Subject: servo motor for our feed axes

We build small automation machines and need an AC servo motor to turn their screw and belt axes. We expect to fit 50,000 a year.

The motor must give 750 W at 3,000 rpm: 2.39 N m continuously and 7.16 N m for up to 3 s. Our 220 V drive supplies at most 5.1 A continuously and 15.3 A for those 3 s. A belt may pull with 245 N at the middle of the shaft end, and up to 98 N acts along the shaft, either way. The motor must turn evenly at slow feeds. After a power cut the axis must still know its position over many turns; the drive gives 5 V and has a backup battery for this. The axes are horizontal, so nothing has to be held without power.

The motor bolts to our existing faces: 80 mm square flange, 70 h7 pilot, four M6 bolts on a 90 mm circle. Our pulleys take a 19 h6 shaft end, 35 mm long, with a 6 mm key and an M6 thread in its end. Behind the mounting face there is 175 mm of room, and above the shaft's axis 60 mm, leads aside. The motor should weigh no more than 3.5 kg.

The machine's harness ends 250 mm from the motor, in a four-way power socket and a nine-way signal socket. Fitters tug at leads, so each should stand a 50 N pull.

The air reaches 40 C and coolant splashes about, so we need IP65, including at the shaft. The mounting plate is 250 mm square and painted black. Our workshop must be able to change a worn shaft seal without disturbing the bearings.

---

**What 750 W asks of an 80 mm frame**

At 3,000 rpm, 750 W is 2.39 N m, and the peak is three times that. The flange fixes the width, so the torque has to come from length and from a strong field. An induction motor would spend part of the 5.1 A on magnetising itself, and its rotor would heat up far from the mounting plate. I choose permanent magnets on the rotor, which need no current and lose little.

With a stator bore of 42 mm and a stack of 55 mm, the rated torque asks for a shear in the air gap of 2.39 / (2π × 0.02075² × 0.055) = 16 kPa, which is reasonable without a fan.

**Ten poles, twelve teeth**

Windings that span several teeth must cross each other at the ends and take up length. One coil per tooth avoids that: the coil ends reach about 9 mm ahead of the stack and 11 mm behind it. Twelve teeth with ten poles use 93% of the winding.

Each coil has 32 turns, and four in series make a phase of 128. If the field in the gap peaks at 0.9 T, a phase links about 0.049 Wb. The torque at 5.1 A is then 1.5 × 5 × 0.049 × 7.2 = 2.6 N m. Iron, seal and bearings take an estimated 0.13, which leaves about 2.5 at the shaft.

Twelve teeth and ten poles cog every 6 degrees. I set the magnets in two rows, 3 degrees apart, so that the main ripple of one row opposes that of the other. The rotor lamination's ribs are turned 1.5 degrees from symmetry about its key, so one lamination serves both rows: the rear half of the core is turned over.

The 20 NdFeB magnets are glued on. Peak torque asks 7.16 / 0.01725 / 5,500 mm² = 0.08 MPa of the epoxy. A glass-fibre wrap is a second hold. Over the wrap the rotor is 41 mm, which leaves a gap of 0.5.

**Winding a closed ring**

Separate tooth segments would be easier to wind, but then the bore's roundness depends on twelve joints. I keep each lamination in one piece and wind through 3 mm slot mouths. The four layers of wire leave a lane of 2.4 mm for a 2.0 mm needle. Polyester liners and moulded insulators keep wire from iron, and a wedge shuts each slot.

Twelve coils have 24 tails, or 1.2 million joints a year. Joining them by hand invites crossed phases, so a ring-shaped FR4 board makes the series links and the star point. A guide with 24 funnels leads the tails into it.

**Gripping the stator and losing the heat**

A phase holds about 19 m of 0.9 mm wire, 0.71 ohm when hot. At an estimated 4.85 A the copper loses 3 × 4.85² × 0.71 = 50 W. The drag adds 0.13 × 314 = 41 W. Some 90 W must reach the plate and the air.

So the stator is shrunk straight into an aluminium housing. A die-cast can would need draft: 1 degree over 109 mm is 1.9 mm, more than the 1.6 mm wall between channel and bore. An extrusion of 6063-T6 has none, and one chucking bores it right through. Its corners hold the M4 threads, and the channels between its flats clear the heads of the M6 flange bolts by 0.4 mm.

The fit is at least 0.081 mm tight when cold. Heating by 78 K takes 76 × 11e-6 × 78 = 0.065. The remaining 0.016 still presses with about 0.6 MPa, which at a friction of 0.1 holds some 30 N m against 7.16. A small pin only clocks the stack.

**Two bearings, one of which locates**

The belt's 245 N acts 35.5 mm ahead of the front bearing's middle, and the bearings stand 99.5 mm apart. The front one carries 245 × 135 / 99.5 = 332 N and the rear one 87 N. A bore of 20 is the first common size over a 19 mm shaft, so I take a 6204. With 98 N along the shaft and the washer's 60 N it sees 0.56 × 332 + 2.1 × 158 = 518 N; rated at 12 kN, it lasts some 69,000 h at 3,000 rpm. A 6202 serves behind.

The front bearing locates the shaft. Its inner ring sits between a collar and a circlip, and a steel plate clamps its outer ring. The rear outer ring slides under a 60 N wave washer, because housing and shaft grow differently. The rear bearing, 35 mm across, passes the stator and the 38 mm tail guide, so the rotor goes in as one unit.

The shaft is C45, ground on centres. The belt bends it with 8.7 N m at the front bearing, only 11 MPa on 20 mm, or some 33 with a notch factor of 3 for the circlip groove, against a fatigue limit of about 250.

The 19 h6 seat runs the full 35 mm to the mounting face, and only there does the shaft step up to the seal's track. This takes a neck of 8 mm on the front shield: one of 4 mm would bring step, seal and bearing forward and leave the pulley 31 mm. The eight shield screws are M4x20, since M4x16 would hold the front shield by only 4.5 mm of thread instead of 8.5.

**Knowing the position**

A bare disc and reader would depend on the motor shaft's end play. I buy a multi-turn absolute encoder with its own bearings. It sits on a 1:10 taper, and a leaf spring stops its case from turning but lets it follow 0.5 mm of travel each way.

**Keeping coolant out**

A shaft seal pressed into the front shield would save parts, but prising it out risks its seat. Mine sits in a separate cup held by three M3 screws, which comes off from the front while the bearing stays clamped. The seal runs on a 19.8 mm track, so the 20 mm bearing passes over it freely. That is under the seal's h11 limit of 19.87, so its maker must confirm the lip.

O-rings seal the cup and the three body joints. Each lead leaves through a moulded cap with a gasket and a grommet. A crimped ferrule bears on the cap's wall through the grommet's flange and takes the pull; a keeper behind it takes push and twist.

Three power cores run along a channel in the rear insulator to the board. The earth core goes on to its own screw on the rear shield. The signal cores loop round the encoder to its socket.

**Making 50,000 a year**

Shields, cup and cover are die cast in A380, with 0.5 mm left on the machined faces. Each shield's bearing seat and housing spigot are turned in one chucking, since together they centre the rotor. Laminations are stamped from bonding strip and cured into packs. The insulators, caps and keepers are moulded in flame-retardant PBT-GF30. The rubber parts are moulded, except the flat encoder gasket, which is die cut.

**Closing the motor**

The wound stator goes into the hot housing from the front. The power lead follows, and its cores are soldered from the open rear. The rear shield goes on, and then the front shield with the rotor already clamped in it. Seal cup, encoder and cover follow. The encoder's zero is stored before the cover closes.

One M4x10 with a captive washer serves both the earth terminal and the encoder's hub. An M4x8 on the earth could be swapped with the hub's screw by mistake, and leave the hub 4.1 mm of thread instead of 6.1.

**Check against the brief**

- Rated torque: to be tested; about 2.5 N m estimated at 5.1 A.
- Peak torque: to be tested; about 7.3 N m estimated, only 2% in hand; a shortfall needs a longer stack.
- Speed on 220 V: 3,000 rpm induces 0.049 × 1,571 × √3 = 133 V of the drive's 311 V peak; the inductive drop at 15.3 A isn't worked out yet.
- Shaft loads: met; 33 MPa of about 250 in the shaft, 518 N on the front bearing.
- Even running: to be tested.
- Position after a power cut: met by the encoder and the drive's battery.
- Mounting face: met; 80 mm flange, 70 h7 pilot, four 6.6 mm holes on 90.
- Shaft end: met; the 19 h6 seat is 35 mm long, with a 6 mm key and M6 thread.
- Length behind the face: met, 159 of 175 mm. Height above the axis: met, 53.5 of 60 mm.
- Mass: met, about 3.1 of 3.5 kg estimated.
- Lead length: met, over 290 mm with the plug, against 250. The plugs have four and nine ways; the sockets' make has yet to be asked.
- 50 N pull: to be tested, for the crimps; the caps' walls see at most 50 / (π × 6.9 × 1.9) = 1.2 MPa, at the encoder lead.
- IP65: to be tested.
- Seal change: met; the cup comes off without the bearing.

The weakest spot is heat, which is to be tested in air of 40 C. On the black plate I estimate the housing at 95 to 98 C, which leaves the NBR seals 2 to 5 K. A bare plate would add about 11 K and put them over. If the test confirms so little room, FKM must replace the NBR. How near the encoder comes to its 105 C must be worked out too. That housing also burns whoever touches it, so a hot-surface warning sign is stuck on its top, beside the power lead. Whether the machine's guards keep hands off is a question for the buyer.

The tightest stator fits make the housing's thin webs yield once. That stays open: a stress calculation must show the grip left when hot, or the laminations' 0.09 mm tolerance must shrink. The rear shield has only about 1 mm of metal beside its M4 holes, but its spigot takes the shear. The power keeper's gate stub may dent the gasket, though away from its sealing land.

design.py (build123d, millimetres) builds the pieces and their assembly, and ends with product, the parts list, where each made piece names the folder of its shop programs. Its other words: bodies: what moves as one, the first standing still; joins: how the copies of a body hold; joints: a tree, each at 0 in the pose drawn; flexible: thin and springy; cables: drawn only; order: each copy with the way it comes from, and how far; show: about six seconds of the product at work; set: formed after fitting; in_place: wound, tied or threaded where it sits; yearly: how many are made in a year; spec: the ratings, loads, sizes and flows of such a product; drives: what moves each axis; tools: tool points with their payload; tolerances: datums, sizes and fits that matter, by piece. Part 1 of 2:

FILE: design.py
"""AC servo motor, 80 mm frame, 750 W, 3000 rpm, with a multi-turn absolute encoder and two flying leads.

Round pieces are drawn about their own Z, which points to the rear of the motor; their Y points up.
Sizes that end in _AT run rearward from the mounting face.
"""
import math

from build123d import *


# ---- Outside
FRAME = 80
FLAT = 52  # width of the four flats, between the bolt channels
FLAT_R, CHANNEL_R = 2.5, 1.5
CHANNEL_D = 79.2  # over the channels' floors: the heads of the M6 mounting bolts clear them by 0.4
FLANGE_T, FLANGE_R = 8, 6
NECK_L, HOUSING_L, REAR_T, COVER_L = 8, 109, 6, 28  # the front shield's neck has the housing's outline
HOUSING_AT = FLANGE_T + NECK_L
REAR_AT = HOUSING_AT + HOUSING_L
COVER_AT = REAR_AT + REAR_T
PILOT_D, PILOT_H = 69.98, 3  # 80 mm servo flange: pilot 70 h7
BOLT_CIRCLE, BOLT_HOLE = 90, 6.6  # 80 mm servo flange: four M6 bolts
TIE_R, TIE_ANGLE, TIE_L = 42, 32.5, 20  # the M4 screws of both shields
TIE_NOTCH, TIE_SINK = 8.2, 4.5
TIE_THREAD = 16
COVER_SCREW_R, COVER_SCREW_ANGLE, COVER_SCREW_L = 41.3, 61, 30
COVER_NOTCH, COVER_SINK, COVER_RELIEF = 6, 3.5, 5
SIGN_SIDE, SIGN_T, SIGN_PLACE = 25, 0.1, (40, -23)  # the hot-surface sign lies on the housing's top, beside the power lead
RECESS_D, CUP_AT = 65.4, 9.5
CUP_D, CUP_H, CUP_FLANGE_T, SEAL_LIP_D = 52, 8, 2, 29.6

# ---- Castings, seats and seals
STOCK = 0.5  # on the faces that are machined
DRAFT, CORE_DRAFT = 1.5, 3
COVER_DRAFT, COVER_CORE_DRAFT, COVER_WALL, COVER_PAD = 1, 2, 2.5, 33.5
LEAD_IN = 0.5
NECK_POCKET, NECK_POCKET_W, NECK_POCKET_AT = (20, 36.6), 4, 3
SPIGOT_L, SPIGOT_PLAY, COVER_PLAY, CUP_PLAY = 5, 0.01, 0.03, 0.1  # the shields' spigots centre the rotor
REAR_BORE, COVER_BORE = 74, 71
DOWEL_D, DOWEL_L, DOWEL_R, DOWEL_ANGLE, DOWEL_HOLE = 2.5, 18, 40.2, 22, 2.6  # it clocks rear shield and cover
DOWEL_OUT = (DOWEL_L - REAR_T) / 2
ORING_CORD, GROOVE_DEPTH, GROOVE_W, GROOVE_FROM = 1.5, 1.2, 2, 1.5
SEAL_D, SEAL_GRIP, SEAL_W, SEAL_LIP_T = 32, 0.2, 5, 0.8
CUP_ORING_D, CUP_SCREW_L, SHOULDER_D, SHOULDER_T = 49, 6, 42, 1.5
CUP_HOLE = 3.5  # cored, for M3: its size under the screw's head
FRONT_BEARING, FRONT_BEARING_AT = (20, 28.6, 47, 14), CUP_AT + SHOULDER_T  # 6204: bore, inner ring, outside, width
REAR_BEARING = (15, 21.4, 35, 11)  # 6202
SEAT_PLAY, JOURNAL_GRIP = 0.01, 0.01  # H6 bores, k5 and k6 journals
WAVE_H, SHIM_T = 1.7, 0.3
REAR_BEARING_AT = REAR_AT - SHIM_T - WAVE_H - REAR_BEARING[3]
PLATE_AT = FRONT_BEARING_AT + FRONT_BEARING[3]
PLATE_T, PLATE_BORE, PLATE_D, PLATE_EAR = 2.5, 42, 56, 11
PLATE_SCREW_R, PLATE_SCREW_ANGLE, PLATE_SCREW_L, PLATE_SINK = 29.4, 90, 8, 6.72
BOSS_END_AT = PLATE_AT - 0.15  # the bearing stands proud, so the plate nips it as the screws draw it home
TAP_PAST, DRILL_PAST = 0.8, 1.6  # in blind holes, beyond the screw's tip
REAR_WEB, REAR_BOSS_L, REAR_HOLE, REAR_RIBS = 3.5, 13.5, 14, 6
EARTH_R, EARTH_ANGLE, EARTH_TAG_T = 26, 150, 0.75
LOCK_SCREW_L, LOCK_WASHER_T = 10, 0.9  # the same M4 screw and washer hold the earth terminal and the encoder's hub, so none can be swapped
EARTH_PASS = (0, 28)  # where the earth core passes the rear shield

# ---- Shaft
SHAFT_D, SHAFT_OUT, SHAFT_STEP_AT = 18.99, 35, 1  # 19 h6, as far as the mounting face
KEY, KEY_L, KEYWAY_DEPTH, KEY_TURN = 6, 25, 3.5, 170  # DIN 6885
KEYWAY_W = KEY - 0.02  # P9
END_THREAD, END_THREAD_L, END_CENTRE = 6, 20, 7
TRACK_D, TRACK_TO = 19.8, 7  # the seal's track is 0.2 under the bearing that passes over it
CLIP_T, CLIP_GROOVE_D, CLIP_GROOVE_W = 1.2, 19, 1.3  # DIN 471
COLLAR_D, CORE_SEAT_D, NECK_D, STUB_D = 26, 22, 19.5, 12
TAPER_D, TAPER, TAPER_L, HUB_THREAD_L, HUB_CENTRE = 9, 0.1, 8, 10, 4.8
SLEEVE_WALL, SLEEVE_L, SLEEVE_GRIP = 0.5, 35, 0.06

# ---- Stator
TEETH = 12
SHEET, SHEETS, STACK_AT = 0.5, 110, 38.5
STACK_L = SHEET * SHEETS
STATOR_D, STATOR_GRIP, STATOR_BORE = 76, 0.1, 42
PIN_D, PIN_L, PIN_AT, PIN_PLAY = 3, 4, 86, 0.2  # the shrink fit carries the torque; a pin under the power outlet clocks the stack
TOOTH_W, SLOT_FROM, SLOT_TO, SLOT_MOUTH, SLOT_R, LIP_R = 5.4, 22.2, 33.8, 3, 0.4, 0.25
PEGS, PEG_R, PEG_HOLE = 3, 35.3, 1.8
LINER_T, LINER_OUT, LINER_LIP, LINER_BEND = 0.25, 2.5, 1.4, 0.25  # 2.7 or more of creepage from wire to iron, at the stack's ends and at the slots' mouths
COPPER, ENAMEL, WIRE_ROOM, WIRE_PITCH, LAYER_PITCH = 0.9, 0.03, 1, 1.01, 0.88  # the thickest wire of its grade is 0.99; each layer nests in the one below
LAYER_LIFT, ROW_LIFT = 0.75, 0.2  # behind the stack, where the turns cross
LAYERS = ((0, 10), (9.5, 1.5), (3, 10), (9.5, 6.5))  # first and last row of each layer: 32 turns, which leave a lane of 2.4 for the winder's 2.0 needle
TAIL_OUT, TAIL_PLACE, TAIL_JOG_FROM, TAIL_BEND = 1, (32.4, 7.2), 7, 3
WEDGE_W, WEDGE_HEAD_W, WEDGE_HEAD_T = 1.8, 3.8, 1
INSULATOR_D, INSULATOR_DRAFT, FRONT_INSULATOR_H, REAR_INSULATOR_H = 73.6, 0.5, 9.5, 11.5
SADDLE_WALL, FLANGE_W = 1.5, 8
GATE_FLAT = 36.2  # from the axis, on the rear insulator's rim: the gate's stub clears the housing's shoulder
CORE_WAY_W, CORE_WAY_FLOOR, FUNNEL_L = 9, 34.9, 3.5  # the channel for the power cores, along the top of the stator
GUIDE_T, GUIDE_BORE, GUIDE_MOUTH, GUIDE_LAND = 2.5, 38, 4, 0.6
STUD_ANGLES, STUD_D, STUD_HEAD, STUD_PROUD = (0, 150, 270), 1.8, 2.8, 2.7  # uneven, so that guide and board fit one way only
BOARD_T, RING_BOARD_D, RING_BOARD_BORE = 1.6, 73, 41
GUIDE_AT = STACK_AT + STACK_L + REAR_INSULATOR_H
RING_BOARD_AT = GUIDE_AT + GUIDE_T
TAIL_HOLE, LEAD_HOLE = 1.3, 1.5
LEAD_PAD_R, LEAD_PAD_ANGLES = 28.2, {"U": 107, "V": 119, "W": 69}

# ---- Rotor
POLES, ROW_OFFSET = 10, 3
CORE_D, CORE_GRIP, CORE_KEY, CORE_KEY_PLAY, CORE_KEYWAY = 34.5, 0.03, 4, 0.04, 1.2
MAGNET_W, MAGNET_T, MAGNET_EDGE, MAGNET_L, GLUE_LINE = 10, 3.1, 1.5, STACK_L / 2, 0.05
MAGNET_R = CORE_D / 2 + GLUE_LINE
WRAP_T = 0.1
RING_D, RING_T, RING_GRIP = 38, 5, 0.05

# ---- Encoder
HUB_AT, HUB_D, HUB_L, HUB_BORE_L, HUB_SEAT = 131, 14, 20, 9, 11
ENCODER_AT, ENCODER_D, ENCODER_L = HUB_AT + 1, 35, 20
MOUNT_AT = REAR_AT + REAR_WEB
MOUNT_SCREW_R, MOUNT_SCREW_L, LEAF_T, LEAF_W = 23, 6, 0.3, 8
LEAF_RING_W, LEAF_PAD_D, LEAF_PAD_H = 4, 3.5, 0.8
SOCKET_R, SOCKET_ANGLE, SOCKET_Z, SOCKET_PITCH, SOCKET_WAYS, SOCKET_SIZE = 19, -45, 13, 1.25, 7, (12, 4.1, 4.3)

# ---- Outlets: each is drawn about the middle between its two screws, X to the rear and Z up
POWER = dict(at=95, seat=FRAME / 2, front=-16, back=9.5, width=24, height=13.5, slope=3, screw_y=9, screw_z=8.5, screw_l=12, cable=7, collar=3, crimp=6, window=(0.3, 6.7, 8.4))
SIGNAL = dict(at=153.5, seat=39.25, front=-8, back=5.5, width=22, height=12.5, slope=0, screw_y=8.2, screw_z=9, screw_l=12, cable=5.5, collar=1.5, crimp=3.5, window=(-3.9, 1.5, 6.4))
CAP_WALL, CAP_R, CAP_DRAFT, CAP_KNEE, CAP_NOTCH, CABLE_Z = 1.9, 1.8, 1.5, 5.5, 5.4, 6.4
GASKET_T, GASKET_ROOM, CAP_LIP = 1, 0.8, 0.8
GROMMET_WALL, GROMMET_SQUEEZE, GROMMET_FLANGE, GROMMET_FLANGE_T = 0.9, 0.2, 0.4, 0.8
FERRULE_WALL, FERRULE_FLANGE, FERRULE_FLANGE_T = 0.6, 1.3, 1
KEEPER_WALL, KEEPER_PLAY, KEEPER_RIB_T, KEEPER_RIB_Y = 1.2, 0.1, 1.2, 6
KEEPER_TO = GROMMET_FLANGE_T + FERRULE_FLANGE_T + KEEPER_WALL
WINDOW_AT, WINDOW_L, WINDOW_W, WINDOW_R, WINDOW_LINING = 98.5, 8.4, 10.4, 2.5, 1
WIRE_HOLE_AT, WIRE_HOLE, OUTLET_SEAT_W = 152.8, 6, 23
BUSH_BORE, BUSH_L, BUSH_GRIP = 5, 6, 0.08
POWER_CORE, SIGNAL_CORE = 1.8, 0.8
POWER_CORE_BEND, SIGNAL_LOOP_R = 5.5, 27.5
PLUG_PITCH, PLUG_WALL, PLUG_L, PLUG_NOSE, BOOT_L = 4.14, 0.9, 13, 10, 16
POWER_PLUG_AT, SIGNAL_PLUG_AT = (56, 66), (40, 103)


def tan(degrees):
    return math.tan(math.radians(degrees))


def polar(radius, degrees):
    return radius * math.cos(math.radians(degrees)), radius * math.sin(math.radians(degrees))


def circle_of(radius, count, start):
    return [polar(radius, start + 360 * k / count) for k in range(count)]


def outline(*corners, plane=Plane.XZ):
    """A closed outline through (a, b) or (a, b, corner radius); on XZ it is the half section of a round piece."""
    with BuildSketch() as flat:
        with BuildLine():
            Polyline(*[c[:2] for c in corners], close=True)
        make_face()
        for a, b, radius in (c for c in corners if len(c) == 3):
            fillet(flat.vertices().sort_by_distance((a, b, 0))[0], radius)
    return plane * flat.sketch


def body_profile(z=0):
    """Four flats on a round; the channels between them leave room for the mounting bolts."""
    with BuildSketch(Plane.XY.offset(z)) as profile:
        RectangleRounded(FRAME, FLAT, FLAT_R)
        RectangleRounded(FLAT, FRAME, FLAT_R)
        with PolarLocations(0, 4):
            reach = math.sqrt(CHANNEL_D**2 - FLAT**2) / 2
            with BuildLine():
                RadiusArc((reach, FLAT / 2), (FLAT / 2, reach), -CHANNEL_D / 2)
                Polyline((FLAT / 2, reach), (0, 0), (reach, FLAT / 2))
            add(make_face(mode=Mode.PRIVATE))
        fillet([v for v in profile.vertices() if abs(math.hypot(v.X, v.Y) - CHANNEL_D / 2) < 0.01], CHANNEL_R)
    return profile.sketch


def screw_notch(radius, angle, width, z):
    """A pocket for a screw's head, open to the nearest side."""
    x, y = polar(radius, angle)
    with BuildSketch(Plane.XY.offset(z)) as notch:
        with Locations((x + width, y) if x > y else (x, y + width)):
            SlotCenterToCenter(2 * width, width, rotation=0 if x > y else 90)
    return notch.sketch


def oring_groove(bore, z):
    floor = bore / 2 - GROOVE_DEPTH
    return outline((floor, z), (bore, z), (bore, z + GROOVE_W), (floor, z + GROOVE_W))


# ---------------------------------------------------------------- frame
def neck_pockets():
    """They core out the front shield's corners where no screw does."""
    with BuildPart() as pockets:
        with BuildSketch(Plane.XY.offset(HOUSING_AT + STOCK)):
            with PolarLocations(0, 4), Locations(NECK_POCKET):
                SlotCenterToCenter(NECK_POCKET_W, NECK_POCKET_W)
        extrude(amount=NECK_POCKET_AT - HOUSING_AT - STOCK, taper=CORE_DRAFT)
    return pockets.part


def front_shield_casting():
    """The die casting; z = 0 is the mounting face, and the die parts at the back of the flange."""
    joint, boss_end, spigot_end = HOUSING_AT + STOCK, BOSS_END_AT + STOCK, HOUSING_AT + SPIGOT_L + STOCK
    with BuildPart() as casting:
        with BuildSketch(Plane.XY.offset(FLANGE_T)):
            RectangleRounded(FRAME, FRAME, FLANGE_R)
        extrude(amount=-(FLANGE_T + STOCK), taper=DRAFT)
        extrude(body_profile(FLANGE_T), amount=NECK_L + STOCK, taper=DRAFT)
        Cylinder(36, 5 * FLANGE_T, mode=Mode.SUBTRACT)
        revolve(outline(  # pilot and recess; behind them spigot and bearing boss
            (20.5, CUP_AT - STOCK), (32, CUP_AT - STOCK, 0.5), (RECESS_D / 2 - 0.25, -PILOT_H - STOCK), (35.4, -PILOT_H - STOCK), (35.6, -STOCK), (38.6, -STOCK), (38.6, joint),
            (38.4, spigot_end), (35.3, spigot_end), (34.8, CUP_AT + 2.6, 0.5), (27.5, CUP_AT + 3.3, 1), (26.8, boss_end), (23.25, boss_end),
            (22.6, FRONT_BEARING_AT + STOCK, 0.5), (20.75, FRONT_BEARING_AT + STOCK),
        ), Axis.Z)
        with BuildSketch(Plane.XY.offset(boss_end)):  # lugs for the screws of bearing plate and seal cup
            with PolarLocations(PLATE_SCREW_R - 1, 3, PLATE_SCREW_ANGLE):
                SlotCenterToCenter(2, 6.4)
        extrude(amount=CUP_AT + 2.5 - boss_end, taper=-CORE_DRAFT)
        with BuildSketch(Plane.XY.offset(spigot_end - 1)):  # ribs from the lugs to the spigot
            with PolarLocations(33.5, 3, PLATE_SCREW_ANGLE):
                Rectangle(5, 4)
        extrude(amount=CUP_AT + 3.5 - spigot_end, taper=-CORE_DRAFT)
        add(neck_pockets(), mode=Mode.SUBTRACT)
        with PolarLocations(0, 4):
            add(extrude(screw_notch(TIE_R, TIE_ANGLE, TIE_NOTCH - 0.4, TIE_SINK), amount=-FLANGE_T, taper=-4.5, mode=Mode.PRIVATE), mode=Mode.SUBTRACT)
        with BuildSketch(Plane.XY.offset(-STOCK)):
            with PolarLocations(BOLT_CIRCLE / 2, 4, 45):
                Circle(BOLT_HOLE / 2 - 0.2)
        extrude(amount=FLANGE_T + STOCK, taper=CORE_DRAFT + 0.3, mode=Mode.SUBTRACT)
    return casting.part


def plate_and_cup_threads():
    """The face that the screws of bearing plate and seal cup enter, and how deep."""
    return (BOSS_END_AT, BOSS_END_AT - (PLATE_AT + PLATE_T - PLATE_SCREW_L)), (CUP_AT, CUP_SCREW_L - CUP_FLANGE_T)


def make_front_shield():
    pilot, recess = PILOT_D / 2, RECESS_D / 2
    spigot, seat, end = (STATOR_D - SPIGOT_PLAY) / 2, (FRONT_BEARING[2] + SEAT_PLAY) / 2, HOUSING_AT + SPIGOT_L
    with BuildPart() as shield:
        add(front_shield_casting())
        revolve(outline(  # recess, pilot and mounting face
            (0, -5), (0, CUP_AT), (recess, CUP_AT), (recess, 0.3 - PILOT_H), (recess + 0.3, -PILOT_H), (pilot - LEAD_IN, -PILOT_H), (pilot, LEAD_IN - PILOT_H), (pilot, 0), (FRAME, 0), (FRAME, -5),
        ), Axis.Z, mode=Mode.SUBTRACT)
        # joint face and spigot
        revolve(outline((FRAME, HOUSING_AT), (spigot, HOUSING_AT), (spigot, end - LEAD_IN), (spigot - LEAD_IN, end), (34.3, end), (34.3, end + 2), (FRAME, end + 2)), Axis.Z, mode=Mode.SUBTRACT)
        revolve(oring_groove(STATOR_D, HOUSING_AT + GROOVE_FROM), Axis.Z, mode=Mode.SUBTRACT)
        revolve(outline(  # bearing seat and its shoulder
            (0, 0), (SHOULDER_D / 2, 0), (SHOULDER_D / 2, FRONT_BEARING_AT), (seat, FRONT_BEARING_AT), (seat, BOSS_END_AT - LEAD_IN), (seat + LEAD_IN, BOSS_END_AT),
            (FRAME, BOSS_END_AT), (FRAME, PLATE_AT + 2), (0, PLATE_AT + 2),
        ), Axis.Z, mode=Mode.SUBTRACT)
        with PolarLocations(BOLT_CIRCLE / 2, 4, 45):
            Hole(BOLT_HOLE / 2)
        with PolarLocations(TIE_R, 4, TIE_ANGLE):
            Hole(4.5 / 2)
        for face, depth in plate_and_cup_threads():  # blind from both sides, so that none passes the seals
            with BuildSketch(Plane.XY.offset(face)):
                with PolarLocations(PLATE_SCREW_R, 3, PLATE_SCREW_ANGLE):
                    Circle(3 / 2)
            extrude(amount=depth + DRILL_PAST, both=True, mode=Mode.SUBTRACT)
    return shield.part


def seal_cup_casting():
    """The die casting; z = 0 lies on the floor of the front shield's recess, and the die parts just behind it."""
    rim, groove, seal_at = RECESS_D / 2 + 0.4, (CUP_ORING_D - ORING_CORD) / 2, SEAL_LIP_T - CUP_H
    mouth, floor = GROOVE_W / 2 + 0.05, GROOVE_W / 2 - 0.12
    with BuildPart() as casting:
        revolve(outline(  # all behind the flange and the face, with the O-ring's groove
            (SEAL_LIP_D / 2 - 0.4, -CUP_H), (CUP_D / 2, -CUP_H, 0.8), (CUP_D / 2 + 0.2, -CUP_FLANGE_T, 0.4), (rim - 0.15, -CUP_FLANGE_T), (rim, STOCK),
            (groove + mouth, STOCK), (groove + floor, -GROOVE_DEPTH, 0.3), (groove - floor, -GROOVE_DEPTH, 0.3), (groove - mouth, STOCK),
            (21.3, STOCK), (20.9, -5.3, 0.8), (18.7, -5.3, 0.8), (18.5, -2), (15.7, -2), (15.35, seal_at + STOCK), (SEAL_LIP_D / 2 - 0.3, seal_at + STOCK),
        ), Axis.Z)
        with BuildSketch(Plane.XY.offset(-CUP_FLANGE_T)):
            with PolarLocations(PLATE_SCREW_R, 3, PLATE_SCREW_ANGLE):
                Circle(CUP_HOLE / 2)
        extrude(amount=CUP_FLANGE_T + STOCK, taper=-6, mode=Mode.SUBTRACT)
    return casting.part


def make_seal_cup():
    """It carries the shaft seal, centres in the recess, and comes off from the front without freeing the bearing."""
    rim, lip, seat, seal_at = (RECESS_D - CUP_PLAY) / 2, SEAL_LIP_D / 2, SEAL_D / 2, SEAL_LIP_T - CUP_H
    with BuildPart() as cup:
        add(seal_cup_casting())
        revolve(outline(  # seat of the seal, joint face and rim
            (0, -CUP_H), (lip, -CUP_H), (lip, seal_at), (seat, seal_at), (seat, -2.8), (seat + 0.3, -2), (seat + 0.3, 0),
            (rim - LEAD_IN, 0), (rim, -LEAD_IN), (rim, -CUP_H), (FRAME, -CUP_H), (FRAME, 5), (0, 5),
        ), Axis.Z, mode=Mode.SUBTRACT)
    return cup.part


def make_bearing_plate():
    with BuildPart() as plate:
        with BuildSketch() as flat:
            Circle(PLATE_D / 2)
            with PolarLocations(PLATE_SCREW_R, 3, PLATE_SCREW_ANGLE):
                Circle(PLATE_EAR / 2)
            fillet([v for v in flat.vertices() if any(abs(math.dist((v.X, v.Y), p) - PLATE_EAR / 2) < 0.01 for p in circle_of(PLATE_SCREW_R, 3, PLATE_SCREW_ANGLE))
                    and abs(math.hypot(v.X, v.Y) - PLATE_D / 2) < 0.01], 3)
            Circle(PLATE_BORE / 2, mode=Mode.SUBTRACT)
        extrude(amount=PLATE_T)
        with Locations((0, 0, PLATE_T)):
            with PolarLocations(PLATE_SCREW_R, 3, PLATE_SCREW_ANGLE):
                CounterSinkHole(3.4 / 2, PLATE_SINK / 2, counter_sink_angle=90)
    return plate.part


def make_housing():
    """A length of extrusion; z = 0 is its front face."""
    seat, bore, shoulder = STATOR_D / 2, REAR_BORE / 2, STACK_AT + STACK_L - HOUSING_AT
    with BuildPart() as housing:
        extrude(body_profile(), amount=HOUSING_L)
        revolve(outline(  # stator seat and its shoulder
            (0, 0), (seat + LEAD_IN, 0), (seat, 2 * LEAD_IN), (seat, shoulder), (bore, shoulder), (bore, HOUSING_L - 2 * LEAD_IN), (bore + LEAD_IN, HOUSING_L), (0, HOUSING_L),
        ), Axis.Z, mode=Mode.SUBTRACT)
        for face in (Plane.XY.offset(HOUSING_L), Plane.XY):
            with BuildSketch(face):
                with PolarLocations(TIE_R, 4, TIE_ANGLE):
                    Circle(4 / 2)
            extrude(amount=TIE_THREAD + 2, both=True, mode=Mode.SUBTRACT)
        with Locations((*polar(DOWEL_R, DOWEL_ANGLE), HOUSING_L)):
            Hole(DOWEL_HOLE / 2, DOWEL_OUT + 1)
        with BuildSketch(Plane.XZ.offset(-FRAME / 2)):  # window, screw holes and pin hole under the power outlet
            with Locations((0, WINDOW_AT - HOUSING_AT)):
                RectangleRounded(WINDOW_W, WINDOW_L, WINDOW_R)
            with Locations(*[(side * POWER["screw_y"], POWER["at"] - HOUSING_AT) for side in (-1, 1)]):
                Circle(2.5 / 2)
            with Locations((0, PIN_AT - HOUSING_AT)):
                Circle(PIN_D / 2)
        extrude(amount=10, mode=Mode.SUBTRACT)
    return housing.part


def make_hot_sign():
    """ISO 7010-W017, a yellow triangle that sticks to the housing."""
    half, corner = SIGN_SIDE / 2, 1.5
    with BuildPart() as sign:
        extrude(outline((-half, 0, corner), (half, 0, corner), (0, SIGN_SIDE * polar(1, 60)[1], corner), plane=Plane.XY), amount=SIGN_T, dir=(0, 0, 1))
    return sign.part


def rear_shield_casting():
    """The die casting; z = 0 is the face on the housing, and the die parts at the plate's rear edge. Only that edge shows."""
    parting, front, back, boss = REAR_T + STOCK, -SPIGOT_L - STOCK, REAR_T + SPIGOT_L + STOCK, -REAR_BOSS_L - STOCK
    with BuildPart() as casting:
        extrude(body_profile(parting), amount=-(REAR_T + 2 * STOCK), taper=DRAFT)
        Cylinder(35, 4 * REAR_T, mode=Mode.SUBTRACT)
        revolve(outline(  # bearing boss, web and both spigots
            (REAR_HOLE / 2, -STOCK), (16.6, -STOCK), (17.25, boss), (20, boss), (20.7, 0, 1), (33.2, 0, 1), (33.6, front), (37.35, front), (37.55, -STOCK),
            (37.55, parting), (36.05, parting), (35.85, back), (32.2, back), (31.7, REAR_WEB, 1), (REAR_HOLE / 2 + 0.35, REAR_WEB),
        ), Axis.Z)
        with BuildSketch(Plane.XY.offset(1)):
            with PolarLocations(27.5, REAR_RIBS):
                Rectangle(15, 2.8)
        extrude(amount=-5, taper=5)
        with BuildSketch(Plane.XY.offset(1)):  # lugs for the encoder's screws
            with PolarLocations(MOUNT_SCREW_R, 2):
                Circle(3.6)
        extrude(amount=-5.5, taper=4)
        with BuildSketch(Plane.XY.offset(back)):  # earth boss, level with the cover's spigot
            with PolarLocations(EARTH_R + 1.8, 1, EARTH_ANGLE):
                SlotCenterToCenter(3.6, 8.2)
        extrude(amount=REAR_WEB - 1 - back, taper=-CORE_DRAFT)
    return casting.part


def make_rear_shield():
    spigot, rear, seat, end = (REAR_BORE - SPIGOT_PLAY) / 2, (COVER_BORE - COVER_PLAY) / 2, (REAR_BEARING[2] + SEAT_PLAY) / 2, REAR_T + SPIGOT_L
    with BuildPart() as shield:
        add(rear_shield_casting())
        # joint faces and spigots for the housing and the cover, and the bare face for the earth terminal
        revolve(outline((FRAME, 0), (spigot, 0), (spigot, LEAD_IN - SPIGOT_L), (spigot - LEAD_IN, -SPIGOT_L), (33, -SPIGOT_L), (33, -8), (FRAME, -8)), Axis.Z, mode=Mode.SUBTRACT)
        revolve(outline((FRAME, REAR_T), (rear, REAR_T), (rear, end - LEAD_IN), (rear - LEAD_IN, end), (0, end), (0, end + 2), (FRAME, end + 2)), Axis.Z, mode=Mode.SUBTRACT)
        revolve(oring_groove(REAR_BORE, -GROOVE_FROM - GROOVE_W), Axis.Z, mode=Mode.SUBTRACT)
        revolve(oring_groove(COVER_BORE, REAR_T + GROOVE_FROM), Axis.Z, mode=Mode.SUBTRACT)
        # bearing seat
        revolve(outline((0, 0), (seat, 0), (seat, LEAD_IN - REAR_BOSS_L), (seat + LEAD_IN, -REAR_BOSS_L), (25, -REAR_BOSS_L), (25, -20), (0, -20)), Axis.Z, mode=Mode.SUBTRACT)
        with PolarLocations(TIE_R, 4, TIE_ANGLE):
            Hole(4.5 / 2)
        with PolarLocations(COVER_SCREW_R, 4, COVER_SCREW_ANGLE):
            Hole(3 / 2)
        with PolarLocations(MOUNT_SCREW_R, 2):
            Hole(3 / 2)
        for place, d in ((polar(EARTH_R, EARTH_ANGLE), 4), (EARTH_PASS, WIRE_HOLE), (polar(DOWEL_R, DOWEL_ANGLE), DOWEL_D)):
            with Locations(place):
                Hole(d / 2)
    return shield.part


def cover_room():
    """What the core of the encoder cover's die forms."""
    depth, mouth = COVER_L - COVER_WALL, COVER_BORE / 2 - 0.3
    with BuildPart() as room:
        revolve(outline((0, -STOCK), (mouth, -STOCK), (mouth - depth * tan(COVER_CORE_DRAFT), depth, 1.5), (0, depth)), Axis.Z)
        # a pad under the outlet takes its screws
        extrude(outline((FRAME, 8), (COVER_PAD + 3.5, 8), (COVER_PAD, 12), (COVER_PAD - 0.6, COVER_L), (FRAME, COVER_L), plane=Plane.YZ), amount=FRAME, both=True, mode=Mode.SUBTRACT)
        with PolarLocations(0, 4):  # room for the heads of the rear shield's screws
            add(extrude(screw_notch(TIE_R, TIE_ANGLE, TIE_NOTCH - 0.6, COVER_RELIEF), amount=-COVER_RELIEF - STOCK, taper=-4.5, mode=Mode.PRIVATE))
        with BuildSketch(Plane.XY.offset(COVER_RELIEF)):  # cored pockets in the corners behind them
            with PolarLocations(TIE_R - 0.5, 4, TIE_ANGLE):
                Circle(2.4)
        extrude(amount=15, taper=2.6)
        with BuildSketch(Plane.XY.offset(-STOCK)):
            with PolarLocations(COVER_SCREW_R, 4, COVER_SCREW_ANGLE):
                Circle(2.55)
        extrude(amount=COVER_L - COVER_SINK + STOCK, taper=COVER_CORE_DRAFT)
    return room.part


def cover_casting():
    """The die casting; z = 0 is the face on the rear shield."""
    with BuildPart() as casting:
        extrude(body_profile(-STOCK), amount=COVER_L + STOCK, taper=COVER_DRAFT)
        fillet(casting.faces().sort_by(Axis.Z)[-1].edges(), 0.8)
        with PolarLocations(0, 4):
            add(extrude(screw_notch(COVER_SCREW_R, COVER_SCREW_ANGLE, COVER_NOTCH, COVER_L - COVER_SINK), amount=2 * COVER_SINK, taper=-5, mode=Mode.PRIVATE), mode=Mode.SUBTRACT)
        add(cover_room(), mode=Mode.SUBTRACT)
    return casting.part


def make_encoder_cover():
    bore, screws_at = COVER_BORE / 2, SIGNAL["at"] - COVER_AT
    with BuildPart() as cover:
        add(cover_casting())
        revolve(outline(  # joint face and seat for the spigot
            (0, -2), (FRAME, -2), (FRAME, 0), (bore + LEAD_IN, 0), (bore, 2 * LEAD_IN), (bore, SPIGOT_L + LEAD_IN), (0, SPIGOT_L + LEAD_IN),
        ), Axis.Z, mode=Mode.SUBTRACT)
        with BuildSketch():  # hole for the dowel
            with Locations(polar(DOWEL_R, DOWEL_ANGLE)):
                Circle(DOWEL_HOLE / 2)
        extrude(amount=DOWEL_OUT + 1, mode=Mode.SUBTRACT)
        with BuildSketch(Plane.XZ.offset(-SIGNAL["seat"])):  # level seat for the outlet
            with Locations((0, screws_at + SIGNAL["front"] - LEAD_IN)):
                RectangleRounded(OUTLET_SEAT_W, COVER_L, 2, align=(Align.CENTER, Align.MIN))
        extrude(amount=-2, mode=Mode.SUBTRACT)
        with BuildSketch(Plane.XZ.offset(-FRAME / 2)):  # wire hole
            with Locations((0, WIRE_HOLE_AT - COVER_AT)):
                Circle(WIRE_HOLE / 2)
        extrude(amount=10, mode=Mode.SUBTRACT)
        with BuildSketch(Plane.XZ.offset(-SIGNAL["seat"])):  # blind threads for the outlet's screws
            with Locations(*[(side * SIGNAL["screw_y"], screws_at) for side in (-1, 1)]):
                Circle(2.5 / 2)
        extrude(amount=SIGNAL["screw_l"] - SIGNAL["screw_z"] + DRILL_PAST, mode=Mode.SUBTRACT)
    return cover.part


# ---------------------------------------------------------------- stator
def across_slot(side):
    """The same corners on the far side of the slot between the tooth on +X and the next one, in reverse."""
    cos, sin = polar(1, 360 / TEETH)
    return [(u * cos + v * sin, u * sin - v * cos, *r) for u, v, *r in reversed(side)]


def on_mouth(u, inset=0):
    """A point on the side of the slot's mouth."""
    return u, u * tan(180 / TEETH) - (SLOT_MOUTH / 2 - inset) / polar(1, 180 / TEETH)[0]


def slot_corners(bore_reach):
    """Corners of the slot between the tooth on +X and the next one; its mouth runs in to bore_reach."""
    side = [on_mouth(bore_reach), (*on_mouth(SLOT_FROM), LIP_R), (SLOT_FROM, TOOTH_W / 2, SLOT_R), (SLOT_TO, TOOTH_W / 2, SLOT_R)]
    return [*side, (SLOT_TO, SLOT_TO * tan(180 / TEETH), SLOT_R), *across_slot(side)]


def pin_notch():
    """It lies behind the top tooth, where the yoke carries least flux, and runs the length of the stack as a keyway."""
    with BuildSketch() as notch:
        with Locations((0, FRAME / 2 - PIN_L - 0.1)):
            RectangleRounded(PIN_D + PIN_PLAY, 2.6, 0.3, align=(Align.CENTER, Align.MIN))
    return notch.sketch


def make_stator_lamination():
    """A closed ring, which a needle winds through the slots' mouths."""
    with BuildPart() as lamination:
        with BuildSketch():
            Circle((STATOR_D + STATOR_GRIP) / 2)
            Circle(STATOR_BORE / 2, mode=Mode.SUBTRACT)
            with PolarLocations(0, TEETH):
                add(outline(*slot_corners(STATOR_BORE / 2 - 2), plane=Plane.XY), mode=Mode.SUBTRACT)
            with PolarLocations(PEG_R, PEGS):
                Circle(PEG_HOLE / 2, mode=Mode.SUBTRACT)
            add(pin_notch(), mode=Mode.SUBTRACT)
        extrude(amount=SHEET)
    return lamination.part


def liner_corners(inset):
    """The folded film, inset from the iron: lip in the slot's mouth, shoe, tooth side, yoke, and back along the next tooth."""
    lip_to = SLOT_FROM - polar(LINER_LIP, 180 / TEETH)[0] - polar(inset, 180 / TEETH)[1]
    side = [on_mouth(lip_to, inset), on_mouth(SLOT_FROM + inset, inset), (SLOT_FROM + inset, TOOTH_W / 2 + inset), (SLOT_TO - inset, TOOTH_W / 2 + inset)]
    return [*side, (SLOT_TO - inset, (SLOT_TO - inset) * tan(180 / TEETH)), *across_slot(side)]


def make_slot_liner():
    inner, outer = LINER_BEND, LINER_BEND + LINER_T
    bent = lambda c, lip, fold: [c[0], (*c[1], lip), *[(*p, fold) for p in c[2:-2]], (*c[-2], lip), c[-1]]
    with BuildPart() as liner:
        section = outline(*bent(liner_corners(0), inner, outer), *bent(liner_corners(LINER_T), outer, inner)[::-1], plane=Plane.XY)
        extrude(section, amount=STACK_L + 2 * LINER_OUT, dir=(0, 0, 1))
    return liner.part


def make_slot_wedge():
    """Its head shuts the slot's mouth, and its blade fills the needle's lane between two coils; X is the middle of the slot."""
    cos, sin = polar(1, 180 / TEETH)
    bend = LINER_BEND + LINER_T
    foot = (SLOT_FROM - LINER_BEND - sin * (SLOT_MOUTH / 2 + LINER_BEND)) / cos + bend
    tip, half = (SLOT_TO - LINER_T) / cos, WEDGE_W / 2
    side = [(foot, WEDGE_HEAD_W / 2), (foot + WEDGE_HEAD_T, WEDGE_HEAD_W / 2), (foot + WEDGE_HEAD_T + 0.3, half, 0.5), (tip - half * sin / cos, half)]
    with BuildPart() as wedge:
        extrude(outline(*side, (tip, 0, bend), *[(s, -t, *r) for s, t, *r in reversed(side)], plane=Plane.XY), amount=STACK_L / 2 + LINER_OUT, both=True)
    return wedge.part


def saddle_pockets():
    """What the core of an insulator's mould forms under the saddles."""
    with BuildPart() as pockets:
        with BuildSketch():
            with PolarLocations((SLOT_FROM + SLOT_TO) / 2, TEETH):
                RectangleRounded(SLOT_TO - SLOT_FROM - SADDLE_WALL, TOOTH_W - 2 * SADDLE_WALL, 0.6)
        extrude(amount=LINER_OUT + 1.2, taper=2)
    return pockets.part


def insulator(height):
    """A bobbin for all twelve coil ends; z = 0 lies on the stack. Its saddles carry the wire out past the liners' ends."""
    saddle = LINER_OUT + TOOTH_W / 2 + LINER_T
    with BuildPart() as bobbin:
        with BuildSketch():
            Circle(INSULATOR_D / 2)
        extrude(amount=height, taper=2 * INSULATOR_DRAFT)
        with BuildSketch():
            RegularPolygon(SLOT_TO, TEETH, major_radius=False, rotation=180 / TEETH)
        extrude(amount=height, taper=-INSULATOR_DRAFT, mode=Mode.SUBTRACT)
        with BuildPart(mode=Mode.PRIVATE) as tooth:
            with BuildSketch(Plane.YZ.offset(SLOT_FROM - 0.5)) as section:
                Trapezoid(TOOTH_W, saddle, 90 - INSULATOR_DRAFT, align=(Align.CENTER, Align.MIN))
                fillet(section.vertices().group_by(Axis.Y)[-1], TOOTH_W / 2 - 0.1)
            extrude(amount=SLOT_TO - SLOT_FROM + 1.5)
            with BuildSketch():  # the flange that keeps the coil out of the bore
                with Locations((SLOT_FROM, 0)):
                    Rectangle(SLOT_FROM - STATOR_BORE / 2 - 0.1, FLANGE_W, align=(Align.MAX, Align.CENTER))
            extrude(amount=height, taper=INSULATOR_DRAFT)
        with PolarLocations(0, TEETH):
            add(tooth.part)
        add(saddle_pockets(), mode=Mode.SUBTRACT)
        with BuildSketch():
            with PolarLocations(PEG_R, PEGS):
                Circle(PEG_HOLE / 2 - 0.1)
        extrude(amount=-2, taper=2)
    return bobbin.part


def make_front_insulator():
    return insulator(FRONT_INSULATOR_H)


def stud_places():
    return [polar(PEG_R, angle) for angle in STUD_ANGLES]


def rear_insulator(stud_l):
    """Its channel takes the power cores rearward, and narrows to a funnel that leads the hot housing's pin into the stack's keyway."""
    throat, half, top = (PIN_D + PIN_PLAY) / 2, CORE_WAY_W / 2, REAR_INSULATOR_H
    side = [(throat, 0), (half, FUNNEL_L), (half + 0.1, top)]
    floor = outline((CORE_WAY_FLOOR, 0), (FRAME, 0), (FRAME, top), (CORE_WAY_FLOOR - top * tan(INSULATOR_DRAFT), top), plane=Plane.YZ)
    gate_flat = outline((-GATE_FLAT, 0), (-FRAME, 0), (-FRAME, top), (top * tan(2 * INSULATOR_DRAFT) - GATE_FLAT, top))
    with BuildPart() as bobbin:
        add(insulator(top))
        extrude(gate_flat, amount=FRAME, both=True, mode=Mode.SUBTRACT)
        with BuildPart(mode=Mode.SUBTRACT):
            extrude(outline(*side, *[(-x, z) for x, z in reversed(side)]), amount=FRAME, both=True)
            extrude(floor, amount=FRAME, both=True, mode=Mode.INTERSECT)
        with BuildSketch(Plane.XY.offset(top)):  # studs for tail guide and connection board
            with Locations(*stud_places()):
                Circle(STUD_D / 2)
        extrude(amount=stud_l, taper=INSULATOR_DRAFT)
    return bobbin.part


def make_rear_insulator():
    """Its studs are staked hot over the connection board."""
    grip = GUIDE_T + BOARD_T
    with BuildPart() as bobbin:
        add(rear_insulator(grip))
        with BuildSketch(Plane.XY.offset(REAR_INSULATOR_H + grip)):
            with Locations(*stud_places()):
                Circle(STUD_HEAD / 2)
        extrude(amount=round(STUD_PROUD * ((STUD_D - 0.1) / STUD_HEAD) ** 2, 1))
    return bobbin.part


def coil_turns():
    """For each turn on the tooth on +X, in the order of winding: its radius, its half width, and where it begins its bend behind the stack."""
    rows = [(layer, first + math.copysign(k, last - first)) for layer, (first, last) in enumerate(LAYERS) for k in range(round(abs(last - first)) + 1)]
    steps = [1, *(abs(b - a) for (_, a), (_, b) in zip(rows, rows[1:]))]
    return [(SLOT_FROM + LINER_T + WIRE_ROOM / 2 + row * WIRE_PITCH, TOOTH_W / 2 + LINER_T + WIRE_ROOM / 2 + layer * LAYER_PITCH, STACK_L + LINER_OUT + layer * LAYER_LIFT + (step - 1) * ROW_LIFT)
            for (layer, row), step in zip(rows, steps)]


def coil_path():
    """Each turn lies flat in front of the stack and crosses to the next row behind it; the last tail steps out to the board's outer ring."""
    turns, tail = coil_turns(), RING_BOARD_AT - STACK_AT + BOARD_T + TAIL_OUT
    jog_from = STACK_L + TAIL_JOG_FROM
    rear = [tail, *[z for _, _, z in turns[1:]], jog_from]
    with BuildLine() as path:
        for k, (u, v, _) in enumerate(turns):
            if k:
                TangentArc((*turns[k - 1][:2], rear[k]), (u, -v, rear[k]), tangent=(0, 0, 1))
            Line((u, -v, rear[k]), (u, -v, -LINER_OUT))
            TangentArc((u, -v, -LINER_OUT), (u, v, -LINER_OUT), tangent=(0, 0, -1))
            Line((u, v, -LINER_OUT), (u, v, rear[k + 1]))
        step = math.dist((u, v), TAIL_PLACE)
        start, end = Vector(u, v, jog_from), Vector(*TAIL_PLACE, jog_from + math.sqrt(step * (4 * TAIL_BEND - step)))
        half = TangentArc(start, (start + end) / 2, tangent=(0, 0, 1))
        TangentArc(half @ 1, end, tangent=half % 1)
        Line(end, (*TAIL_PLACE, tail))
    return path.wire()


def make_coil():
    """Enamelled wire, wound on its tooth; z = 0 is the front of the stack, and both tails rise through the connection board."""
    path = coil_path()
    with BuildPart() as coil:
        with BuildSketch(Plane(path @ 0, z_dir=path % 0)):
            Circle(COPPER / 2 + ENAMEL)
        sweep(path=path)
    return coil.part


def coil_tails():
    """For each tooth, where the start and the end of its coil meet the connection board."""
    u, v, _ = coil_turns()[0]
    turned = lambda p, angle: polar(math.hypot(*p), math.degrees(math.atan2(p[1], p[0])) + angle)
    return [[turned(p, 360 * tooth / TEETH) for p in ((u, -v), TAIL_PLACE)] for tooth in range(TEETH)]


def lead_pads():
    return {phase: polar(LEAD_PAD_R, angle) for phase, angle in LEAD_PAD_ANGLES.items()}


def notched_ring(bore):
    """The outline of tail guide and connection board, with slots for the studs and the way for the power cores."""
    with BuildSketch() as ring_outline:
        Circle(RING_BOARD_D / 2)
        Circle(bore / 2, mode=Mode.SUBTRACT)
        for angle in STUD_ANGLES:
            with PolarLocations(PEG_R + 2, 1, angle):
                SlotCenterToCenter(4, STUD_D + 0.2, mode=Mode.SUBTRACT)
        with Locations((0, CORE_WAY_FLOOR - 0.2)):
            RectangleRounded(CORE_WAY_W, 4, 0.8, align=(Align.CENTER, Align.MIN), mode=Mode.SUBTRACT)
    return ring_outline.sketch


def lead_pockets():
    """Blind, so that the tips of the power cores end in insulation."""
    with BuildPart() as pockets:
        with BuildSketch(Plane.XY.offset(GUIDE_T)):
            with Locations(*lead_pads().values()):
                Circle(1.6)
        extrude(amount=-GUIDE_T / 2, taper=3)
    return pockets.part


def make_tail_guide():
    """It lies between the coils and the connection board; its funnels gather the 24 tails and hold them in line with the board's holes."""
    with BuildPart() as guide:
        extrude(notched_ring(GUIDE_BORE), amount=GUIDE_T)
        with Locations(*[p for pair in coil_tails() for p in pair]):
            Cone(GUIDE_MOUTH / 2, (WIRE_ROOM + 0.2) / 2, GUIDE_T - GUIDE_LAND, align=(Align.CENTER, Align.CENTER, Align.MIN), mode=Mode.SUBTRACT)
            Hole((WIRE_ROOM + 0.2) / 2)
        add(lead_pockets(), mode=Mode.SUBTRACT)
    return guide.part


def make_connection_board():
    with BuildPart() as board:
        extrude(notched_ring(RING_BOARD_BORE), amount=BOARD_T)
        with Locations(*[p for pair in coil_tails() for p in pair]):
            Hole(TAIL_HOLE / 2)
        with Locations(*lead_pads().values()):
            Hole(LEAD_HOLE / 2)
    return board.part


# ---------------------------------------------------------------- rotor
TAPER_AT = HUB_AT - 0.5
SHAFT_END_AT = HUB_AT + TAPER_L
CORE_SEAT_TO = STACK_AT + STACK_L + RING_T + 1


def shaft_profile():
    """Radius and z along the shaft, tip first."""
    out, front, collar, core = SHAFT_D / 2, (FRONT_BEARING[0] + JOURNAL_GRIP) / 2, COLLAR_D / 2, CORE_SEAT_D / 2
    neck, rear, stub, journal_to = NECK_D / 2, (REAR_BEARING[0] + JOURNAL_GRIP) / 2, STUB_D / 2, REAR_BEARING_AT + REAR_BEARING[3] + 1
    cone = lambda z: (TAPER_D - TAPER * (z - HUB_AT)) / 2
    return [
        (out - 0.8, -SHAFT_OUT), (out, 0.8 - SHAFT_OUT), (out, SHAFT_STEP_AT - 1), (TRACK_D / 2, SHAFT_STEP_AT), (TRACK_D / 2, TRACK_TO), (front, TRACK_TO + 0.8),
        (front, PLATE_AT), (collar - LEAD_IN, PLATE_AT), (collar, PLATE_AT + LEAD_IN), (collar, STACK_AT - RING_T), (core, STACK_AT - RING_T), (core, CORE_SEAT_TO - 1), (core - LEAD_IN, CORE_SEAT_TO), (neck, CORE_SEAT_TO),
        (neck, REAR_BEARING_AT), (rear, REAR_BEARING_AT), (rear, journal_to - 1), (rear - LEAD_IN, journal_to), (stub, journal_to), (stub, TAPER_AT),
        (cone(TAPER_AT), TAPER_AT), (cone(SHAFT_END_AT - LEAD_IN), SHAFT_END_AT - LEAD_IN), (cone(SHAFT_END_AT) - LEAD_IN, SHAFT_END_AT),
    ]


def make_shaft():
    with BuildPart() as shaft:
        revolve(outline((0, -SHAFT_OUT), *shaft_profile(), (0, SHAFT_END_AT)), Axis.Z)
        with BuildSketch(Plane.XY.offset(FRONT_BEARING_AT)):  # circlip groove
            Circle(COLLAR_D / 2)
            Circle(CLIP_GROOVE_D / 2, mode=Mode.SUBTRACT)
        extrude(amount=-CLIP_GROOVE_W, mode=Mode.SUBTRACT)
        with BuildSketch(Plane.YZ.offset(SHAFT_D / 2 - KEYWAY_DEPTH)):  # keyway, open at the tip
            with Locations((0, -SHAFT_OUT)):
                SlotOverall(2 * KEY_L, KEYWAY_W, rotation=90)
        extrude(amount=KEY, mode=Mode.SUBTRACT)
        with BuildSketch(Plane.YZ.offset(CORE_SEAT_D / 2 - CORE_KEYWAY)):  # keyway for the core
            with Locations((0, (STACK_AT + CORE_SEAT_TO) / 2)):
                SlotCenterToCenter(CORE_SEAT_TO - STACK_AT, CORE_KEY, rotation=90)
        extrude(amount=CORE_KEY, mode=Mode.SUBTRACT)
        # tapped centre holes
        for face, way, thread, depth, mouth in ((-SHAFT_OUT, 1, END_THREAD, END_THREAD_L + 3, END_CENTRE), (SHAFT_END_AT, -1, 4, HUB_THREAD_L + 2.1, HUB_CENTRE)):
            sink = (mouth - thread) / 2 / tan(30)
            revolve(outline((0, face), (mouth / 2, face), (thread / 2, face + way * sink), (thread / 2, face + way * depth), (0, face + way * depth)), Axis.Z, mode=Mode.SUBTRACT)
    return shaft.part


def core_outline(turn=0):
    """A rib stands between each two magnets."""
    with BuildSketch() as rim:
        Circle(CORE_D / 2)
        with PolarLocations(CORE_D / 2, POLES, 180 / POLES + turn):
            RectangleRounded(1, 0.6, 0.25)
    return rim.sketch


def make_rotor_lamination():
    """Its ribs stand half the rows' offset beside its key, so the rear half of the core is the same piece turned over."""
    with BuildPart() as lamination:
        with BuildSketch():
            add(core_outline(ROW_OFFSET / 2))
            Circle((CORE_SEAT_D - CORE_GRIP) / 2, mode=Mode.SUBTRACT)
            with Locations((CORE_SEAT_D / 2 - CORE_KEYWAY + 0.2, 0)):
                RectangleRounded(CORE_KEY, CORE_KEY - CORE_KEY_PLAY, 0.3, align=(Align.MIN, Align.CENTER))
        extrude(amount=SHEET)
    return lamination.part

def make_magnet():
    """Crowned, so that the flux in the gap comes near a sine wave; it lies on +X of the rotor's axis, a glue line off the core."""
    half = MAGNET_W / 2
    foot = math.sqrt(MAGNET_R**2 - half**2)
    with BuildPart() as magnet:
        with BuildSketch():
            with BuildLine():
                ThreePointArc((foot, -half), (MAGNET_R, 0), (foot, half))
                ThreePointArc((foot + MAGNET_EDGE, -half), (MAGNET_R + MAGNET_T, 0), (foot + MAGNET_EDGE, half))
                for side in (-half, half):
                    Line((foot, side), (foot + MAGNET_EDGE, side))
            make_face()
        extrude(amount=MAGNET_L, dir=(0, 0, 1))
    return magnet.part


def make_magnet_glue():
    """The coat of epoxy between one pack and its row of magnets; glass beads in it set its thickness."""
    with BuildPart() as glue:
        with BuildSketch():
            offset(core_outline(), GLUE_LINE)
            add(core_outline(), mode=Mode.SUBTRACT)
        extrude(amount=MAGNET_L)
    return glue.part


def ring(outer, inner, length, edge=0.0):
    with BuildPart() as part:
        with BuildSketch():
            Circle(outer / 2)
            Circle(inner / 2, mode=Mode.SUBTRACT)
        extrude(amount=length)
        if edge:
            chamfer(part.edges().filter_by(GeomType.CIRCLE), edge)
    return part.part


def make_magnet_wrap():
    """Tape under tension round one row of magnets: it lies on the crowns and runs straight between them."""
    half, top = MAGNET_W / 2, MAGNET_R + MAGNET_T
    rise = top - MAGNET_EDGE - math.sqrt(MAGNET_R**2 - half**2)
    crown = (half**2 + rise**2) / (2 * rise)
    with BuildPart() as wrap:
        for radius, mode in ((crown + WRAP_T, Mode.ADD), (crown, Mode.SUBTRACT)):
            with BuildSketch():
                RegularPolygon(top - crown, POLES)
                offset(amount=radius)
            extrude(amount=MAGNET_L, mode=mode)
    return wrap.part


def make_balance_ring():
    return ring(RING_D, CORE_SEAT_D - RING_GRIP, RING_T, LEAD_IN)


def make_key():
    """DIN 6885 with one round and one square end; X is radial."""
    with BuildPart() as key:
        with BuildSketch(Plane.YZ):
            SlotOverall(2 * KEY_L, KEY, rotation=90)
            split(bisect_by=Plane.XZ, keep=Keep.BOTTOM)
        extrude(amount=KEY)
        chamfer(key.faces().sort_by(Axis.X)[-1].edges(), 0.3)
    return key.part


def make_shaft_sleeve():
    """The soft shipping sleeve, stretched over shaft and key; z = 0 is the shaft's tip."""
    crown = SHAFT_D / 2 + KEY - KEYWAY_DEPTH
    with BuildPart() as sleeve:
        for grow, start, mode in ((SLEEVE_WALL, -SLEEVE_WALL, Mode.ADD), (-SLEEVE_GRIP / 2, 0, Mode.SUBTRACT)):
            r, x, y = SHAFT_D / 2 + grow, crown + grow, KEY / 2 + grow / 2
            touch = math.degrees(math.atan2(y, x) + math.acos(r / math.hypot(x, y)))
            with BuildSketch(Plane.XY.offset(start)):
                with BuildLine():
                    ThreePointArc(polar(r, touch), (-r, 0), polar(r, -touch))
                    Polyline(polar(r, -touch), (x, -y), (x, y), polar(r, touch))
                make_face()
            extrude(amount=SLEEVE_L - start, dir=(0, 0, 1), mode=mode)
    return sleeve.part


# ---------------------------------------------------------------- encoder
def make_encoder_shaft():
    """The turning part of the bought encoder: a 9 mm 1:10 taper bore, and a seat for the central M4 screw."""
    hub = HUB_D / 2
    with BuildPart() as shaft:
        revolve(outline(
            (hub - 0.3, 0), (hub, 0.3), (hub, HUB_L), (4, HUB_L), (4, HUB_SEAT), (2.15, HUB_SEAT), (2.15, HUB_BORE_L),
            ((TAPER_D - TAPER * HUB_BORE_L) / 2, HUB_BORE_L), ((TAPER_D - TAPER * 0.3) / 2, 0.3), (TAPER_D / 2 + 0.3, 0),
        ), Axis.Z)
    return shaft.part


def socket_place():
    """On the encoder's side: its row of ways runs along the axis, and its mouth faces outward."""
    return Rot(0, 0, SOCKET_ANGLE) * Location(Plane((SOCKET_R, -SOCKET_SIZE[2] / 2, SOCKET_Z), x_dir=(0, 0, 1), z_dir=(0, 1, 0)))


def make_encoder_case():
    """Disc, sensor and board run on its own bearings, set by its maker; a ring of spring strip holds it against turning.
    The ring's two feet stand a quarter turn from its two pads on the case, so the arcs between them bend and follow the shaft."""
    bore, rim, foot = HUB_D / 2 + 0.04, ENCODER_D / 2, MOUNT_AT - ENCODER_AT
    knee, toe, middle, top = rim + 1, MOUNT_SCREW_R + LEAF_W / 2, rim - LEAF_RING_W / 2, -LEAF_PAD_H
    width, depth, height = SOCKET_SIZE
    leaf = outline((middle, top), (knee + LEAF_T, top, 0.8), (knee + LEAF_T, foot + LEAF_T, 0.5), (toe, foot + LEAF_T), (toe, foot), (knee, foot, 0.8), (knee, top - LEAF_T, 0.5), (middle, top - LEAF_T))
    with BuildPart() as case:
        revolve(outline((bore, 0), (rim, 0), (rim, ENCODER_L, 1), (bore, ENCODER_L)), Axis.Z)
        with BuildSketch():
            with PolarLocations(middle, 2, 90):
                Circle(LEAF_PAD_D / 2)
        extrude(amount=top)
        with BuildSketch(Plane.XY.offset(top)):
            Circle(rim)
            Circle(rim - LEAF_RING_W, mode=Mode.SUBTRACT)
        extrude(amount=-LEAF_T)
        with PolarLocations(0, 2):
            add(extrude(leaf, amount=LEAF_W / 2, both=True, mode=Mode.PRIVATE))
        with PolarLocations(MOUNT_SCREW_R, 2):
            Hole(3.2 / 2)
        with Locations(socket_place()):  # JST GH, seven ways, with the slot for the plug's key and latch
            Box(width, depth, height, align=(Align.CENTER, Align.CENTER, Align.MIN))
            with Locations((0, 1, height / 2 - 0.3)):
                Box(width - 2, depth, 2.6, mode=Mode.SUBTRACT)
            with Locations((0, 1, height - 1)):
                Box(4, depth, 2, mode=Mode.SUBTRACT)
    return case.part


def make_encoder_board_plug():
    width, depth, height = SOCKET_SIZE
    with BuildPart() as plug:
        with Locations((0, 1 - depth / 2, height / 2 - 0.3)):
            Box(width - 2, 5.7, 2.6, align=(Align.CENTER, Align.MIN, Align.CENTER))
        with Locations((0, 1 - depth / 2, height - 1)):
            Box(3.8, 5.7, 2, align=(Align.CENTER, Align.MIN, Align.CENTER))
        with BuildSketch(Plane.XZ.offset(depth / 2 - 6.7)):
            with Locations((0, height / 2 - 0.3)):
                with GridLocations(SOCKET_PITCH, 1, SOCKET_WAYS, 1):
                    Rectangle(0.95, 1.1)
        extrude(amount=2.5, mode=Mode.SUBTRACT)
    return plug.part


# ---------------------------------------------------------------- outlets
def cap_plan(outlet, inset):
    with BuildSketch() as plan:
        with Locations(((outlet["front"] + outlet["back"]) / 2, 0)):
            RectangleRounded(outlet["back"] - outlet["front"] - 2 * inset, outlet["width"] - 2 * inset, max(CAP_R - inset, 0.8))
    return plan.sketch


def cap_block(outlet, inset):
    """The cap's outside or, inset by its wall, its room."""
    back, top = outlet["back"] - inset, outlet["height"] - inset
    with BuildPart() as block:
        extrude(cap_plan(outlet, inset), amount=top, taper=CAP_DRAFT)
        fillet(block.faces().sort_by(Axis.Z)[-1].edges(), 0.4 if inset else 1)
        if outlet["slope"]:
            extrude(outline((back, CAP_KNEE), (back, top + 1), (back - outlet["slope"], top + 1)), amount=outlet["width"], both=True, mode=Mode.SUBTRACT)
    return block.part


def screw_pockets(outlet, width, z):
    with BuildSketch(Plane.XY.offset(z)) as pockets:
        with Locations(*[(0, side * (outlet["screw_y"] + 3)) for side in (-1, 1)]):
            SlotCenterToCenter(6, width, rotation=90)
    return pockets.sketch


def wall_inside(outlet):
    return outlet["front"] + CAP_WALL + CABLE_Z * tan(CAP_DRAFT)


def cap_room(outlet):
    """What the core of a cap's mould forms: the room, the gasket's rebate and the screw holes."""
    with BuildPart() as room:
        add(cap_block(outlet, CAP_WALL))
        extrude(screw_pockets(outlet, CAP_NOTCH + 1.8, 0), amount=outlet["height"], taper=-1, mode=Mode.SUBTRACT)
        if outlet is POWER:  # two ribs stop the keeper; in the short encoder cap the screws' bosses do
            with BuildSketch():
                with GridLocations(1, outlet["width"], 1, 2):
                    with Locations((wall_inside(outlet) + KEEPER_TO + 1.5 * KEEPER_PLAY, 0)):
                        RectangleRounded(KEEPER_RIB_T, outlet["width"] - 2 * KEEPER_RIB_Y, 0.3, align=(Align.MIN, Align.CENTER))
            extrude(amount=outlet["height"], taper=-0.5, mode=Mode.SUBTRACT)
        extrude(cap_plan(outlet, CAP_LIP), amount=GASKET_ROOM, taper=CAP_DRAFT)
        with BuildSketch():
            with GridLocations(1, 2 * outlet["screw_y"], 1, 2):
                Circle(3 / 2)
        extrude(amount=outlet["screw_z"], taper=0.7)
    return room.part


def cable_hole(outlet):
    """What the slide of a cap's mould forms."""
    with BuildPart() as hole:
        with BuildSketch(Plane.YZ.offset(outlet["front"] + CAP_WALL + 0.4)):
            with Locations((0, CABLE_Z)):
                Circle(outlet["cable"] / 2 + GROMMET_WALL - GROMMET_SQUEEZE)
        extrude(amount=-CAP_WALL - 1, taper=-1)
    return hole.part


def cap(outlet):
    with BuildPart() as part:
        add(cap_block(outlet, 0))
        add(cap_room(outlet), mode=Mode.SUBTRACT)
        extrude(screw_pockets(outlet, CAP_NOTCH, outlet["screw_z"]), amount=6, taper=-1, mode=Mode.SUBTRACT)
        add(cable_hole(outlet), mode=Mode.SUBTRACT)
    return part.part


def gasket(outlet):
    start, end, width = outlet["window"]
    with BuildPart() as part:
        with BuildSketch():
            add(cap_plan(outlet, CAP_LIP + 0.1))
            with Locations(((start + end) / 2, 0)):
                RectangleRounded(end - start, width, 1.5, mode=Mode.SUBTRACT)
            add(screw_pockets(outlet, 3, 0), mode=Mode.SUBTRACT)
        extrude(amount=GASKET_T)
    return part.part


def grommet(outlet):
    """z = 0 lies on the inside of the cap's front wall; the cap's hole squeezes its neck onto the cable, between a flange inside and a collar outside."""
    bore, nose = outlet["cable"] / 2, -CAP_WALL - outlet["collar"]
    neck = bore + GROMMET_WALL
    flange = neck + GROMMET_FLANGE
    with BuildPart() as part:
        revolve(outline(
            (bore, nose), (neck, nose, 0.5), (flange, -CAP_WALL), (neck, -CAP_WALL), (neck, 0), (flange, 0), (flange, GROMMET_FLANGE_T), (bore, GROMMET_FLANGE_T),
        ), Axis.Z)
    return part.part


def keeper(outlet):
    """Pushed up into the cap behind the ferrule's flange, and shut in by the gasket: its back takes the push of the lead, and its six-sided seat the twist.
    z = 0 lies on the inside of the cap's front wall, and the origin on the lead."""
    half, low, high = outlet["width"] / 2 - CAP_WALL - 0.9, GASKET_ROOM + KEEPER_PLAY - CABLE_Z, outlet["height"] - CAP_WALL - 0.3 - CABLE_Z
    barrel, flat = outlet["cable"] / 2 + FERRULE_WALL + KEEPER_PLAY, outlet["cable"] / 2 + FERRULE_FLANGE + KEEPER_PLAY / 2
    corner, front, bosses = flat / polar(1, 30)[0], 1.5 * KEEPER_PLAY, CAP_NOTCH + 2.3
    seat = [(corner, FRAME), (corner, 0), (corner / 2, -flat), (corner / 2, -FRAME)]
    with BuildPart() as part:
        with BuildSketch(Plane.XY.offset(front)):
            with Locations((0, (low + high) / 2)):
                RectangleRounded(2 * half, high - low, 0.5)
            with Locations((0, outlet["height"] / 2)):
                SlotCenterToCenter(outlet["height"], 2 * barrel, rotation=90, mode=Mode.SUBTRACT)
        extrude(amount=KEEPER_TO - front)
        extrude(outline(*seat, *[(-x, y) for x, y in reversed(seat)], plane=Plane.XY), amount=KEEPER_TO - KEEPER_WALL, dir=(0, 0, 1), mode=Mode.SUBTRACT)
        extrude(Plane((0, 0, -wall_inside(outlet)), x_dir=(0, 0, 1), z_dir=(0, 1, 0)) * screw_pockets(outlet, bosses, 0), amount=FRAME, both=True, mode=Mode.SUBTRACT)
    return part.part


def make_power_keeper():
    return keeper(POWER)


def make_encoder_keeper():
    return keeper(SIGNAL)


def make_power_cap():
    return cap(POWER)


def make_encoder_cap():
    return cap(SIGNAL)
